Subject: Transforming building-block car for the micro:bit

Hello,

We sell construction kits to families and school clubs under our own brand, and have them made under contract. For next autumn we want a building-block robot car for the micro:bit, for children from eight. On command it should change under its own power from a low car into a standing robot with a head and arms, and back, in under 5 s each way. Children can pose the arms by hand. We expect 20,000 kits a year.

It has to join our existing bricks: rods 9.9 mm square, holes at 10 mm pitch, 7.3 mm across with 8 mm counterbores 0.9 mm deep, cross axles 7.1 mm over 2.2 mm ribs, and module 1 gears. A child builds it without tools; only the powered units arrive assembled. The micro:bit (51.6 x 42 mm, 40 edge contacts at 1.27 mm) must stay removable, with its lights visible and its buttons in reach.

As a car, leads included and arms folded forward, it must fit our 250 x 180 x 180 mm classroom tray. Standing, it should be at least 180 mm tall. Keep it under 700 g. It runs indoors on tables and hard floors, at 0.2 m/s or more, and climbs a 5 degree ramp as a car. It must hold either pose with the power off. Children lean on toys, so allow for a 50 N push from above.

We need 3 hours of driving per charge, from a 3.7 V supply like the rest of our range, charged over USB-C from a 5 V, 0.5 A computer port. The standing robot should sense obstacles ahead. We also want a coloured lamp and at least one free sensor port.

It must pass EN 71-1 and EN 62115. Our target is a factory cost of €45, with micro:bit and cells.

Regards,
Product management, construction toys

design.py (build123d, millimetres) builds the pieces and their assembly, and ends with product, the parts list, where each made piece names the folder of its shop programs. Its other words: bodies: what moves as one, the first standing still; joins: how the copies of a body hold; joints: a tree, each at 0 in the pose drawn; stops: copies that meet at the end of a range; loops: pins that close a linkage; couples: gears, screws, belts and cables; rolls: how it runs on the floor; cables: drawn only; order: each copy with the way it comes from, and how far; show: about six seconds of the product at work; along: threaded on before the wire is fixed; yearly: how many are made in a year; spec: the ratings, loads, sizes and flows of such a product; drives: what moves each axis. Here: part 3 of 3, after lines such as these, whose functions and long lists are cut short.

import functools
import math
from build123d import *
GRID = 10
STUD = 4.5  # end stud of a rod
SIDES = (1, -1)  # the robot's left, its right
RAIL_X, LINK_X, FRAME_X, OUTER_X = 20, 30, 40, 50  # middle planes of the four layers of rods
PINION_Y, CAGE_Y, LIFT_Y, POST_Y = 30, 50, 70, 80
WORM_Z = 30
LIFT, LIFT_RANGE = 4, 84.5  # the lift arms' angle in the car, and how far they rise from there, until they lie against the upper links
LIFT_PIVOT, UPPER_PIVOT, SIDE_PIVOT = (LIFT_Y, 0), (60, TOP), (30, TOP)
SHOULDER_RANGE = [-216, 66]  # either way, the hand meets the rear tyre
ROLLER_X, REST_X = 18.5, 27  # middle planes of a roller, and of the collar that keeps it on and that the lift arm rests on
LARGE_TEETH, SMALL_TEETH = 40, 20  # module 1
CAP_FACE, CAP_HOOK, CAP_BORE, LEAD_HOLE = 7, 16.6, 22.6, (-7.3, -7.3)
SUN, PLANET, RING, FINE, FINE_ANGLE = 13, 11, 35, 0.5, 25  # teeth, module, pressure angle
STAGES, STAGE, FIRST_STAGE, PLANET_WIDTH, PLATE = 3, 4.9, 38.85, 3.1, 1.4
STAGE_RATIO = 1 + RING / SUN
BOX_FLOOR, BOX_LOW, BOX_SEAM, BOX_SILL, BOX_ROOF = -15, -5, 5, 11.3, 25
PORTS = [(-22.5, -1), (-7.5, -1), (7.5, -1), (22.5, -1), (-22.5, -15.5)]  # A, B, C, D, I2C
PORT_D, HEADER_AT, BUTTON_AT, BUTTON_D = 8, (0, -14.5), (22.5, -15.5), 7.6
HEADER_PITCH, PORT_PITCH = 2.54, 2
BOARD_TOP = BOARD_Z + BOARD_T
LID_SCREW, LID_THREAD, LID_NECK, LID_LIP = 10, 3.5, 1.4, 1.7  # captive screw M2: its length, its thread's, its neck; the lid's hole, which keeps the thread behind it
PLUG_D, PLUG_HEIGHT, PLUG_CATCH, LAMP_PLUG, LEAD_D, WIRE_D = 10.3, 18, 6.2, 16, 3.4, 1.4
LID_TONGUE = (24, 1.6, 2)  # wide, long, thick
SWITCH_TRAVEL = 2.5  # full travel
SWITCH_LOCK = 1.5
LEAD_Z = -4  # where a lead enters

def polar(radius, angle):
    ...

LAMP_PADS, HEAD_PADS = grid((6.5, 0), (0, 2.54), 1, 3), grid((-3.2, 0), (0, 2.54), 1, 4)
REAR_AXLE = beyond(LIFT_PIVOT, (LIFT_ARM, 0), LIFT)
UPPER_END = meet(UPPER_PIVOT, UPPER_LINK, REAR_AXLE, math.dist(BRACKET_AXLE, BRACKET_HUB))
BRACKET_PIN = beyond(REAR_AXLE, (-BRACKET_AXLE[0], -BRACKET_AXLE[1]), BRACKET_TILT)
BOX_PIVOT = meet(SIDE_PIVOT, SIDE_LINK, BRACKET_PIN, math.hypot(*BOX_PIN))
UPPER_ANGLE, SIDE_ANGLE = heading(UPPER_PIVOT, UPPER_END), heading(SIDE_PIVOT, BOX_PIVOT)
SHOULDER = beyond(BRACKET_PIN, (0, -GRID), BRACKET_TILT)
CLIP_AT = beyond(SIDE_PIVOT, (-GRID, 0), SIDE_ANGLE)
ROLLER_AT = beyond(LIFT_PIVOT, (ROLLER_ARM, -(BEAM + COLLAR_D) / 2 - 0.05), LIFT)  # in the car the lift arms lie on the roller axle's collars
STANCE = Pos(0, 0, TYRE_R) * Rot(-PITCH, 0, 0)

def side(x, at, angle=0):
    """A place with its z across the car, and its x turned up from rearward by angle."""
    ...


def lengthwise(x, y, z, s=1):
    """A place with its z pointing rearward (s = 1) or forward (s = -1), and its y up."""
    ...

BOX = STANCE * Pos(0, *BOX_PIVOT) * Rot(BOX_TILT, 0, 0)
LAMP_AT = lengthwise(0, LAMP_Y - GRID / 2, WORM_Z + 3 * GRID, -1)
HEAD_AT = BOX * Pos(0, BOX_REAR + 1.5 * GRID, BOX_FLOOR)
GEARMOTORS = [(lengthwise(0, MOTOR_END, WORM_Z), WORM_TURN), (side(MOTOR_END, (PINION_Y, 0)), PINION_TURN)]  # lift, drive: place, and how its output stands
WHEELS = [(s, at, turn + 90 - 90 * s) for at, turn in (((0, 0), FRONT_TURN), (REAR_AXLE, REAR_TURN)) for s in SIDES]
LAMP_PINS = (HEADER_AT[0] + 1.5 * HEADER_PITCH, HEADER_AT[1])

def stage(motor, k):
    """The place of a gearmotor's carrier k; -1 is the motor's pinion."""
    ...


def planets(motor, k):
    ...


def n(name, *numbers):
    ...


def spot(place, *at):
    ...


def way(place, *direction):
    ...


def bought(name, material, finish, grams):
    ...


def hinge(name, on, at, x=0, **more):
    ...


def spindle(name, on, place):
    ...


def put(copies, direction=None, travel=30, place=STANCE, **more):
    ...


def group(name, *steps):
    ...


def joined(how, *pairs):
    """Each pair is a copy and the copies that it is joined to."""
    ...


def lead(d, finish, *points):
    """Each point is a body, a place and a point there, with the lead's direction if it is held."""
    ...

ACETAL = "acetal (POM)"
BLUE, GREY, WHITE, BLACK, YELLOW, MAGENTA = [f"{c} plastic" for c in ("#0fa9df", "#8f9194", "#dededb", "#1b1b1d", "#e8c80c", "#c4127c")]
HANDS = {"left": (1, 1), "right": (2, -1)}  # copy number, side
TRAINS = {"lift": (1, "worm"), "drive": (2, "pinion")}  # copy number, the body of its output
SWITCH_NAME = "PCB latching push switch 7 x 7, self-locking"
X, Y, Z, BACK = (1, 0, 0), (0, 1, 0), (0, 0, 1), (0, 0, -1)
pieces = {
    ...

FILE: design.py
    "Edge socket": bought("card edge connector for micro:bit, 40 ways at 1.27 mm, right angle", "PBT", BLACK, 5),
    "Port header": bought("pin header 2x3, 2 mm pitch, straight", "PA6", BLACK, 0.2),
    "Pin header": bought("pin header 3x8, 2.54 mm pitch, straight", "PA6", BLACK, 1.5),
    "Power switch": bought(SWITCH_NAME, "PA6", BLACK, 0.62),
    "Switch stem": bought(SWITCH_NAME, ACETAL, WHITE, 0.08),
    "Plug insert": bought("round keyed plug insert, 6 sockets at 2 mm pitch, 2 A", "PBT", BLACK, 1.2),
    "Lamp plug": bought("crimp socket housing 1x3, 2.54 mm pitch", "PA6", BLACK, 0.4),
    "Lead stop": bought("crimp ring for 3.4 mm cable, strain relief", "brass", "brass", 0.2),
    "Transducer": bought("ultrasonic sensor transducer 40 kHz, 16 mm", "aluminium", BLACK, 2),
    "Lead spacer": bought("round spacer 3 x 2, bore 1.2, nylon, for component leads", "PA6", WHITE, 0.01),
    "Screw": {"bought": "TAPPING 2.2x6.5"},
    "Lid screw": {**bought("captive pan head screw M2 x 10, cross recess, with a reduced shank", "steel", "zinc steel", 0.27),
                  "threads": [{"male": True, "d": 2, "pitch": 0.4, "from": [0, 0, LID_THREAD - LID_SCREW], "to": [0, 0, -LID_SCREW]}]},
    "Lid insert": {"bought": "INSERT M2x4"},
}

bodies = {
    "chassis": n("Frame", 1, 2),
    "drive": n("Wheel axle") + n("Large gear") + n("Hub", 1, 2) + n("Tyre", 1, 2),
    "pinion": n("Pinion") + n("Pinion axle") + n("Output carrier", 2),
    "worm": n("Worm") + n("Worm axle") + n("Output carrier") + n("Pinion", 2),
    "lift": n("Lift shaft") + n("Large gear", 2) + n("Collar", 1, 2) + n("Lift arm", 1, 2),
    "rear axle": n("Wheel axle", 2) + n("Hub", 3, 4) + n("Tyre", 3, 4),
    "box": [*[f"{name}-1" for name in ("Box body", "Box base", "Box top", "Box cover", "Cell lid", "Carrier board", "Pin header", "Power switch", "Charge lens", "Edge socket",
                                       "Microbit", "Thermistor", "Lamp plug", "Neck beam", "Head back", "Head board", "Head front")],
            *n("Contact plate", 1, 2, 3, 4), *n("Cell", 1, 2), *n("Lead stop", 3, 4, 5, 6), *n("Port header", *range(1, 6)), *n("Screw", *range(1, 9)), *n("Plug shell", 1, 2, 3), *n("Plug insert", 1, 2, 3),
            *n("Lid screw", 1, 2), *n("Lid insert", 1, 2), *n("Transducer", 1, 2), *n("Lead spacer", 1, 2, 3, 4), *n("Short rod", 3, 4), *n("Peg", 1, 2, 3, 4, 7, 8), *n("Short peg", 8, 9), *n("Joint pin", 3, 4, 5, 6)],
    "power button": n("Power button") + n("Switch stem"),
}
joints = [
    hinge("drive", "chassis", (0, 0)),
    hinge("pinion", "chassis", (PINION_Y, 0), LINK_X),
    hinge("lift", "chassis", LIFT_PIVOT, range=[0, LIFT_RANGE]),
    spindle("worm", "chassis", lengthwise(0, LIFT_Y, WORM_Z)),
    hinge("rear axle", "lift", REAR_AXLE),
]
couples = [
    {"follows": "pinion", "drive": "drive", "ratio": -LARGE_TEETH / SMALL_TEETH, "between": ["Pinion-1", "Large gear-1"]},
    {"follows": "worm", "drive": "lift", "ratio": LARGE_TEETH, "between": ["Worm-1", "Large gear-2"]},
]
loops = [{"between": ["right side link", "box"], "at": spot(STANCE, -45, *BOX_PIVOT), "axis": X}]
joins = [
    *joined("press", ("Wheel axle-1", n("Large gear") + n("Hub", 1, 2)), ("Wheel axle-2", n("Hub", 3, 4)), ("Pinion axle-1", n("Pinion") + n("Output carrier", 2)),
            ("Worm axle-1", n("Worm") + n("Output carrier") + n("Pinion", 2)), ("Lift shaft-1", n("Large gear", 2) + n("Collar", 1, 2) + n("Lift arm", 1, 2)),
            ("Roller axle-1", n("Gear cheek", 1, 2) + n("Collar", 3, 4)), ("Cross beam-2", n("Gear cheek", 1, 2)), ("Box body-1", n("Lid insert", 1, 2)),
            ("Long cross rod-3", n("Frame", 2)), ("Gearmotor case-1", n("Short peg", 1, 2, 3, 4) + n("Stub peg", 7)), ("Stub peg-7", n("Lamp back")),
            ("Gearmotor case-2", n("Short peg", 5, 6)), ("Gearmotor cap-2", n("Short peg", 7)), ("Head back-1", n("Short peg", 8, 9)),
            ("Left upright-1", n("Long rod")), ("Right upright-1", n("Long rod", 2)), ("Power button-1", n("Switch stem")), ("Charge lens-1", n("Box top"))),
    # These are plugged in by hand, and held by the springs of their contacts
    *joined("press", ("Microbit-1", n("Edge socket")), ("Lamp plug-1", n("Pin header")), *[(f"Plug insert-{k}", n("Port header", port)) for k, port in ((1, 1), (2, 2), (3, 4))]),
    *joined("snap", ("Long cross rod-3", n("Short peg", 5, 6)), ("Frame-2", n("Short peg", 7)), ("Neck beam-1", n("Peg", 7, 8) + n("Short peg", 8, 9)), ("Box base-1", n("Peg", 7, 8)),
            ("Long rod-3", n("Joint pin", 3)), ("Box top-1", n("Box body") + n("Box cover")), ("Lamp front-1", n("Lamp back")), ("Head front-1", n("Head back")),
            ("Box body-1", n("Contact plate", 1, 2, 3, 4)), *[(f"Tyre-{k}", n("Hub", k)) for k in range(1, 5)], *[(f"Plug shell-{k}", n("Plug insert", k)) for k in range(1, 4)]),
    *joined("snap", ("Box top-1", n("Carrier board"))),  # the wall springs over the nose of the board's charging socket; screws hold the board
    *joined("solder", ("Carrier board-1", n("Contact plate", 1, 2, 3, 4) + n("Port header", *range(1, 6)) + n("Pin header") + n("Power switch") + n("Edge socket") + n("Thermistor")),
            ("Head board-1", n("Transducer", 1, 2))),
]
stops = [{"joint": "lift", "at": 0, "between": ["Lift arm-1", "Collar-3"]}, {"joint": "lift", "at": LIFT_RANGE, "between": ["Lift arm-1", "Upper link-1"]}]
order = []

for hand, (k, s) in HANDS.items():
    bodies |= {
        f"{hand} roller": n("Roller", k),
        f"{hand} bracket": n("Rear bracket", k) + n("Joint pin", 8 + k),
        f"{hand} upper link": n("Upper link", k),
        f"{hand} side link": n("Long rod", 2 + k) + n("Cable clip", k),
        f"{hand} shoulder": n("Short rod", 4 + k) + n("Arm beam", k, 2 + k) + n("Arm pin", k, 2 + k) + n("Peg", 4 + k),
    }
    joints += [
        hinge(f"{hand} roller", "chassis", ROLLER_AT, s * ROLLER_X),
        hinge(f"{hand} bracket", "lift", REAR_AXLE, s * FRAME_X),
        hinge(f"{hand} upper link", "chassis", UPPER_PIVOT, s * LINK_X),
        hinge(f"{hand} side link", "chassis", SIDE_PIVOT, s * OUTER_X),
        hinge(f"{hand} shoulder", f"{hand} bracket", SHOULDER, s * FRAME_X, range=SHOULDER_RANGE, holds_by=[f"Peg-{4 + k}", f"Rear bracket-{k}"]),
    ]
    stops += [{"joint": f"{hand} shoulder", "at": end, "between": [f"Arm beam-{k}", f"Tyre-{2 + k}"]} for end in SHOULDER_RANGE]
    loops += [{"between": [f"{hand} upper link", f"{hand} bracket"], "at": spot(STANCE, s * 35, *UPPER_END), "axis": X},
              {"between": ["box", f"{hand} bracket"], "at": spot(STANCE, s * 35, *BRACKET_PIN), "axis": X}]
    joins += joined("press", (f"Frame-{k}", n("Stub peg", k, 2 + k)), (f"Stub peg-{k}", n("Cross rod", k)), (f"Stub peg-{2 + k}", n("Cross rod", 2 + k)),
                    (f"Long cross rod-{k}", n("Cross rod", k, 2 + k)), ("Cross beam-1", n("Converter", k) + n("Stub peg", 4 + k)),
                    (f"Cross rod-{4 + k}", n("Stub peg", 4 + k) + n("Cross beam", 2)))
    joins += joined("snap", (f"Short rod-{k}", n("Short peg", k, 2 + k) + n("Long peg", k)), (f"Gear cheek-{k}", n("Long peg", 2 + k)), (f"Converter-{k}", n("Stop pin", k)),
                    (f"Long rod-{k}", n("Long peg", 2 + k)), (f"Frame-{k}", n("Long peg", k) + n("Joint pin", k)),
                    (f"Long rod-{2 + k}", n("Joint pin", k) + n("Cable clip", k)), (f"Short rod-{2 + k}", n("Peg", k, 2 + k) + n("Joint pin", 2 + k)),
                    ("Box body-1", n("Peg", k, 2 + k)), ("Box base-1", n("Joint pin", 4 + k)), (f"Cross rod-{2 + k}", n("Joint pin", 6 + k)),
                    (f"Upper link-{k}", n("Joint pin", 6 + k)), (f"Rear bracket-{k}", n("Joint pin", 8 + k) + n("Peg", 4 + k)), (f"Short rod-{4 + k}", n("Peg", 4 + k)),
                    (f"Short rod-{4 + k}", n("Arm pin", k, 2 + k)))
joints += [
    hinge("box", "left side link", BOX_PIVOT, FRAME_X),
    {"name": "power button", "type": "slide", "on": "box", "moves": "power button", "at": spot(BOX, *BUTTON_AT, BOX_ROOF), "axis": way(BOX, *BACK), "range": [-SWITCH_LOCK, SWITCH_TRAVEL - SWITCH_LOCK],
     "holds_by": ["Switch stem-1", "Power switch-1"]},
]

for train, (k, output) in TRAINS.items():
    motor = GEARMOTORS[k - 1]
    names = [f"{train} rotor", f"{train} carrier 1", f"{train} carrier 2", output]  # from the motor to the output
    copies = n("Sun pinion", k) + n("Planet carrier", 2 * k - 1, 2 * k) + n("Output carrier", k)
    bodies |= {names[0]: [copies[0], f"Motor shaft-{k}"], names[1]: [copies[1]], names[2]: [copies[2]]}
    joints += [spindle(name, "chassis", stage(motor, i - 1)) for i, name in enumerate(names[:-1])]
    stack = []
    for i in reversed(range(STAGES)):
        wheels = n("Planet", *[9 * (k - 1) + 3 * i + j for j in (1, 2, 3)])
        for wheel, place in zip(wheels, planets(motor, i)):
            name = wheel.lower().replace("-", " ")
            bodies[name] = [wheel]
            joints.append(spindle(name, names[i + 1], place))
            couples.append({"follows": name, "drive": names[i + 1], "ratio": -RING / PLANET, "between": [wheel, f"Ring gear-{k}"], "planet": True})
        couples.append({"follows": names[i], "drive": names[i + 1], "ratio": STAGE_RATIO, "between": [copies[i], wheels[0]], "planet": True})
        stack += [put(wheels, BACK, 45, motor[0]), *[put([copies[i]], BACK, 45, motor[0])] * (i > 0)]
    joins += [[f"Sun pinion-{k}", f"Motor shaft-{k}", "press"], [f"Gearmotor cap-{k}", f"Gearmotor case-{k}", "snap"]]
    order += [
        group(f"{train} motor", put(n("Motor", k) + n("Motor shaft", k)), put(n("Motor cradle", k), Z, 15, motor[0]), put(n("Sun pinion", k), Z, 12, motor[0])),
        group(f"{train} cap", put(n("Gearmotor cap", k)), put(n("Lead stop", k), Z, 10, motor[0])),
        group(f"{train} gearmotor", put(n("Gearmotor case", k)), put(n("Ring gear", k), BACK, 45, motor[0]), put(n("Output carrier", k), BACK, 50, motor[0]), *stack,
              put([f"@{train} motor"], BACK, 40, motor[0]), put([f"@{train} cap"], BACK, 15, motor[0])),
    ]

LEFT, RIGHT, AHEAD = X, (-1, 0, 0), (0, -1, 0)


def both(name, first, travel=25):
    """The steps that put a left and a right copy on from their sides."""
    return [put(n(name, *[k + i for k in first]), (s, 0, 0), travel) for i, s in enumerate(SIDES)]

for hand, (k, s) in HANDS.items():
    order += [
        group(f"{hand} rear rods", put(n("Long cross rod", k)), put(n("Cross rod", k, 2 + k), AHEAD, 10), put(n("Stub peg", k, 2 + k), AHEAD, 10)),
        group(f"{hand} side", put(n("Frame", k)), put([f"@{hand} rear rods"], Y, 10), put(n("Joint pin", k), (s, 0, 0), 15), put(n("Joint pin", 6 + k), (-s, 0, 0), 15),
              put(n("Upper link", k), (-s, 0, 0), 15), put(n("Joint pin", 8 + k), (s, 0, 0), 15)),
        group(f"{hand} arm", put(n("Arm beam", 2 + k)), put(n("Arm pin", k, 2 + k), (s, 0, 0), 35), put(n("Arm beam", k), (-s, 0, 0), 25), put(n("Short rod", 4 + k), (-s, 0, 0), 15),
              put(n("Peg", 4 + k), (-s, 0, 0), 15)),
    ]
order += [
    *[group(f"wheel {k}", put(n("Hub", k)), put(n("Tyre", k), LEFT, 30)) for k in range(1, 5)],
    *[group(f"plug {k}", put(n("Plug shell", k)), put(n("Lead stop", 2 + k), BACK, 20, BOX), put(n("Plug insert", k), BACK, 15, BOX)) for k in range(1, 4)],
    group("lamp", put(n("Lamp back")), put(n("Lead stop", 7), Z, 10, LAMP_AT), put(n("Lamp board"), Z, 10, LAMP_AT), put(n("Diffuser"), Z, 10, LAMP_AT), put(n("Lamp front"), Z, 20, LAMP_AT), put(n("Stub peg", 7), BACK, 10)),
    group("right eye", put(n("Transducer", 2)), put(n("Lead spacer", 3, 4), BACK, 10, HEAD_AT)),
    group("sonar board", put(n("Transducer", 1)), put(n("Lead spacer", 1, 2), BACK, 10, HEAD_AT), put(n("Head board"), BACK, 10, HEAD_AT), put(["@right eye"], Z, 10, HEAD_AT)),
    group("head", put(n("Head back")), put(n("Lead stop", 6), Z, 10, HEAD_AT), put(["@sonar board"], Z, 10, HEAD_AT), put(n("Head front"), Z, 25, HEAD_AT), put(n("Short peg", 8, 9), AHEAD, 10, BOX)),
    group("main board", put(n("Carrier board")), put(n("Port header", *range(1, 6)) + n("Pin header") + n("Edge socket"), Z, 10, BOX), put(n("Power switch") + n("Switch stem"), Z, 10, BOX),
          put(n("Power button"), Z, 10, BOX), put(n("Thermistor"), BACK, 10, BOX)),
    group("hood", put(n("Box top")), put(n("Charge lens"), RIGHT, 5, BOX)),
    group("control box", put(n("Box body")), put(n("Lid insert", 1, 2), BACK, 10, BOX), put(n("Contact plate", 1, 2, 3, 4), BACK, 30, BOX), put(["@main board"], Z, 20, BOX),
          put(n("Screw", 1, 2, 3, 4), Z, 15, BOX), put(["@hood"], Z, 35, BOX), put(n("Box base"), BACK, 15, BOX), put(n("Screw", 5, 6, 7, 8), BACK, 20, BOX), put(n("Cell", 1, 2), BACK, 25, BOX),
          put(n("Cell lid"), path=[way(BOX, 0, -LID_TONGUE[1], 0), way(BOX, 0, 0, -15)]), put(n("Lid screw", 1, 2), BACK, 20, BOX),
          put(n("Microbit"), Y, 50, BOX), put(n("Box cover"), Z, 25, BOX), *both("Peg", (1, 3)), *both("Short rod", (3,)), *both("Joint pin", (3, 5)),
          put(n("Peg", 7, 8), BACK, 15, BOX), put(n("Neck beam"), BACK, 15, BOX), put(["@head"], Y, 15, BOX)),
    group("worm cage", put(n("Cross beam")), put(n("Converter", 1, 2), AHEAD, 10), put(n("Stub peg", 5, 6), Y, 10), put(n("Cross rod", 5, 6), Y, 10)),
    group("lift drive", put(["@lift gearmotor"]), put(n("Worm axle"), Y, 10), put(["@worm cage"], Y, 95), put(n("Worm"), Y, 65), put(n("Cross beam", 2), Y, 35),
          put(n("Gear cheek", 1, 2), path=[way(STANCE, 0, STUD + 0.1, 0), way(STANCE, 0, 0, -30)]),
          *both("Short peg", (1, 3)), *both("Short rod", (1,)), *both("Long peg", (1, 3)), *both("Long rod", (1,)),
          put(n("Large gear", 2), BACK, 50), put(n("Lift shaft"), LEFT, 70), *both("Collar", (1,), 35),
          put(n("Roller axle"), LEFT, 60), *both("Roller", (1,)), *both("Collar", (3,), 15), *both("Lift arm", (1,)),
          put(n("Pinion", 2), Y, 15)),
    group("wheel drive", put(["@drive gearmotor"]), put(n("Short peg", 5, 6), AHEAD, 10), put(n("Long cross rod", 3), AHEAD, 15), put(n("Short peg", 7), RIGHT, 10),
          put(n("Pinion axle"), LEFT, 10), put(n("Pinion"), LEFT, 25)),
    put(["@right side"]), put(["@wheel drive"], LEFT, 20), put(["@lift drive"], LEFT, 90),
    put(n("Wheel axle"), RIGHT, 125), put(n("Large gear"), LEFT, 55), put(["@left side"], LEFT, 45), *both("Stop pin", (1,), 35), put(n("Left upright"), LEFT, 35), put(n("Right upright"), RIGHT, 35),
    put(["@lamp"], Z, 40), put(["@control box"], Z, 60), *both("Rear bracket", (1,)), *both("Long rod", (3,)), *both("Cable clip", (1,)), put(n("Wheel axle", 2), LEFT, 130),
    *[put([f"@wheel {k + 1}"], (s, 0, 0), 40) for k, (s, _, _) in enumerate(WHEELS)], put(["@left arm"], LEFT, 20), put(["@right arm"], RIGHT, 20),
    *[put([f"@plug {k}"], Z, 20, BOX) for k in range(1, 4)], put(n("Lamp plug"), Z, 20, BOX),
]

# Supply: two 18650 cells in parallel give 3.7 V, up to 3 A. Each has its own resettable fuse and its own protection, which opens at 2.7 A, also from one cell into the other.
# USB-C charges them at 5 V, 0.2 A each, while the thermistor that lies on both reads 5 to 47 C.
# The power button switches this rail, and so stops both motors. A regulator makes 3 V, 0.3 A, for the micro:bit; a diode keeps the micro:bit's own USB from feeding back.
# Drive motor, limited to 1.33 A: first half of bridge U4, port A, the grey lead through the right clip.
# Lift motor, limited to 1.33 A: second half of bridge U5, port D, the grey lead through the left clip. Its worm holds the body without a brake.
# U5 sleeps unless pin P9 wakes it for a lift, so a tone on P0 moves nothing.
# The lift runs against a stop at each end. Comparator U7 reports any motor over 0.95 A on pin P12, and the motor routine switches it off; failing that, the PTC in the motor opens.
# Ultrasonic head, 3 V, 17 mA: port B, pins P8 and P13, the grey lead to the rear. Lamp, 3.7 V, 40 mA: pin header behind a 1.1 A fuse, pin P15, three wires through the left clip.
CABLE = "#9a9c9f plastic"
NOSE, BELLY = [place for place, _ in GEARMOTORS]
CLIPS = {hand: (f"{hand} side link", side(s * (OUTER_X + GRID), CLIP_AT, SIDE_ANGLE)) for hand, (_, s) in HANDS.items()}
LEAD_END, HEAD_LEAD_END = (*LEAD_HOLE, CAP_FACE + 4), (-12, 0, LEAD_Z)


def from_port(k):
    return [("box", BOX, (*PORTS[k], BOX_ROOF + 9), Z), ("box", BOX, (*PORTS[k], BOX_ROOF + PLUG_HEIGHT + 2), Z)]


def into_cap(place):
    return [("chassis", place, (*LEAD_HOLE, 3), Z), ("chassis", place, LEAD_END, Z)]


cables = [
    lead(LEAD_D, CABLE, *from_port(3), ("box", BOX, (29, -9, 56)), ("box", BOX, (38, -25, 51)), ("left side link", STANCE, (45, 9, 101)), ("left side link", STANCE, (49, 1, 79)),
         ("left side link", STANCE, (52, 5, 56)), (*CLIPS["left"], (0, 9.6, 0), Z), ("chassis", STANCE, (76, 10, 38)), ("chassis", STANCE, (79, -12, 34)),
         ("chassis", STANCE, (58, -39, 25)), ("chassis", STANCE, (24, -46, 19)), *into_cap(NOSE)),
    lead(LEAD_D, CABLE, *from_port(0), ("box", BOX, (-26, -10, 56)), ("right side link", STANCE, (-40, 28, 115)), ("right side link", STANCE, (-47, 15, 101)), ("right side link", STANCE, (-49, 15, 78)),
         ("right side link", STANCE, (-51, 15, 56)), (*CLIPS["right"], (0, 8.5, 0), BACK), ("chassis", STANCE, (-71, 22, 31)), ("chassis", STANCE, (-62, 35, 15)),
         ("chassis", STANCE, (-50, 36, -5)), ("chassis", STANCE, (-42, 26, -9)), *into_cap(BELLY)),
    lead(LEAD_D, CABLE, *from_port(1), ("box", BOX, (-17, -5, 57)), ("box", BOX, (-34, -1, 49)), ("box", BOX, (-48, 11, 33)), ("box", BOX, (-51, 26, 24)), ("box", BOX, (-45, 47, 21)),
         ("box", BOX, (-38.5, 63, 18)), ("box", BOX, (-31.5, 71, 9)), ("box", BOX, (-31.5, 77, -9)), ("box", HEAD_AT, (-24, 0, LEAD_Z), X), ("box", HEAD_AT, HEAD_LEAD_END, X)),
]
for pad, colour in zip(HEAD_PADS, ("black", "green", "yellow", "red")):  # the head lead's four cores run to the board's pads
    cables.append(lead(0.9, f"{colour} plastic", ("box", HEAD_AT, HEAD_LEAD_END, X), ("box", HEAD_AT, (*pad, 0), Z)))
for k, colour in enumerate((BLACK, "#ffffff plastic", WHITE)):  # the lamp's three wires lie side by side
    d = (k - 1) * (WIRE_D + 0.1)
    pin = (LAMP_PINS[0], LAMP_PINS[1] + (1 - k) * HEADER_PITCH)
    y, z = polar(0.6 * WIRE_D, 210 - 120 * k)  # bunched in their stop
    cables.append(lead(WIRE_D, colour, ("box", BOX, (*pin, BOARD_TOP + LAMP_PLUG + 1), Z), ("box", BOX, (pin[0], pin[1], 44), Z), ("left side link", BOX, (8, -26, 54 - d)),
                       ("left side link", BOX, (18 + d, -42, 53 - d)), ("left side link", STANCE, (38 + d, 19, 104)), ("left side link", STANCE, (47 + d, 14, 74)),
                       ("left side link", STANCE, (50.5 + d, 13.5, 53)), (*CLIPS["left"], (d, 6.3, 0), Z), ("chassis", STANCE, (69, 15, 35 + d)), ("chassis", STANCE, (70, -15, 38 + d)),
                       ("chassis", STANCE, (49, -36, 48 + d)), ("chassis", STANCE, (27, -19, 58 + d * 0.9)), *[("chassis", LAMP_AT, (x, y, LEAD_Z + z), RIGHT) for x in (15, 9.5)],
                       ("chassis", LAMP_AT, (*LAMP_PADS[k], 0), Z)))
for place in (NOSE, BELLY):  # each motor lead's two cores run to the motor's terminals
    for s, colour in zip(SIDES, ("red", "black")):
        cables.append(lead(0.9, f"{colour} plastic", ("chassis", place, LEAD_END), *[("chassis", place, (*polar(7.4, a), LEAD_END[2])) for a in (-90, -45) if s > 0],
                           ("chassis", place, (s * 6.8, -1, LEAD_END[2]))))

product = {
    "name": "Transforming building-block robot car for micro:bit (toy)",
    "yearly": 20000,
    "pieces": pieces,
    "bodies": bodies,
    "joins": joins,
    "joints": joints,
    "stops": stops,
    "loops": loops,
    "couples": couples,
    "drives": [  # A motor gives 1.4 mN m at 8,600 rpm and 0.76 A, and 2.8 at its bridge's limit. The wheel drive, 101:1, passes on 68%; the dry worm drive, 2,013:1, 9.4%.
        {"joint": "drive", "by": ["Motor-2", "Motor shaft-2"], "rated": 0.095, "peak": 0.19, "speed": 510},
        {"joint": "lift", "by": ["Motor-1", "Motor shaft-1"], "rated": 0.26, "peak": 0.53, "speed": 25},
    ],
    # Upright, the rear wheels are in the air and it rolls on the front tyres and the two rollers
    "rolls": {"along": [0, -1, 0], "wheels": [["drive", "Tyre-1"], ["drive", "Tyre-2"], ["rear axle", "Tyre-3"], ["rear axle", "Tyre-4"]], "driven_by": "drive"},
    "cables": cables,
    "order": order,
    "show": [
        {"light": True, "seconds": 0.3},
        {"move": {"drive": 300}, "seconds": 1},
        {"move": {"lift": LIFT_RANGE}, "seconds": 3.4, "steady": True},
        {"move": {"left shoulder": -70, "right shoulder": -30}, "seconds": 0.7},
        {"move": {"drive": 0, "left shoulder": 0, "right shoulder": 0}, "seconds": 1},
        {"move": {"lift": 0}, "seconds": 3.4, "steady": True},
    ],
    "spec": {"grams": 570, "volts": 3.7, "run_hours": 3, "size": [150, 212, None]},  # the mass is an estimate
}
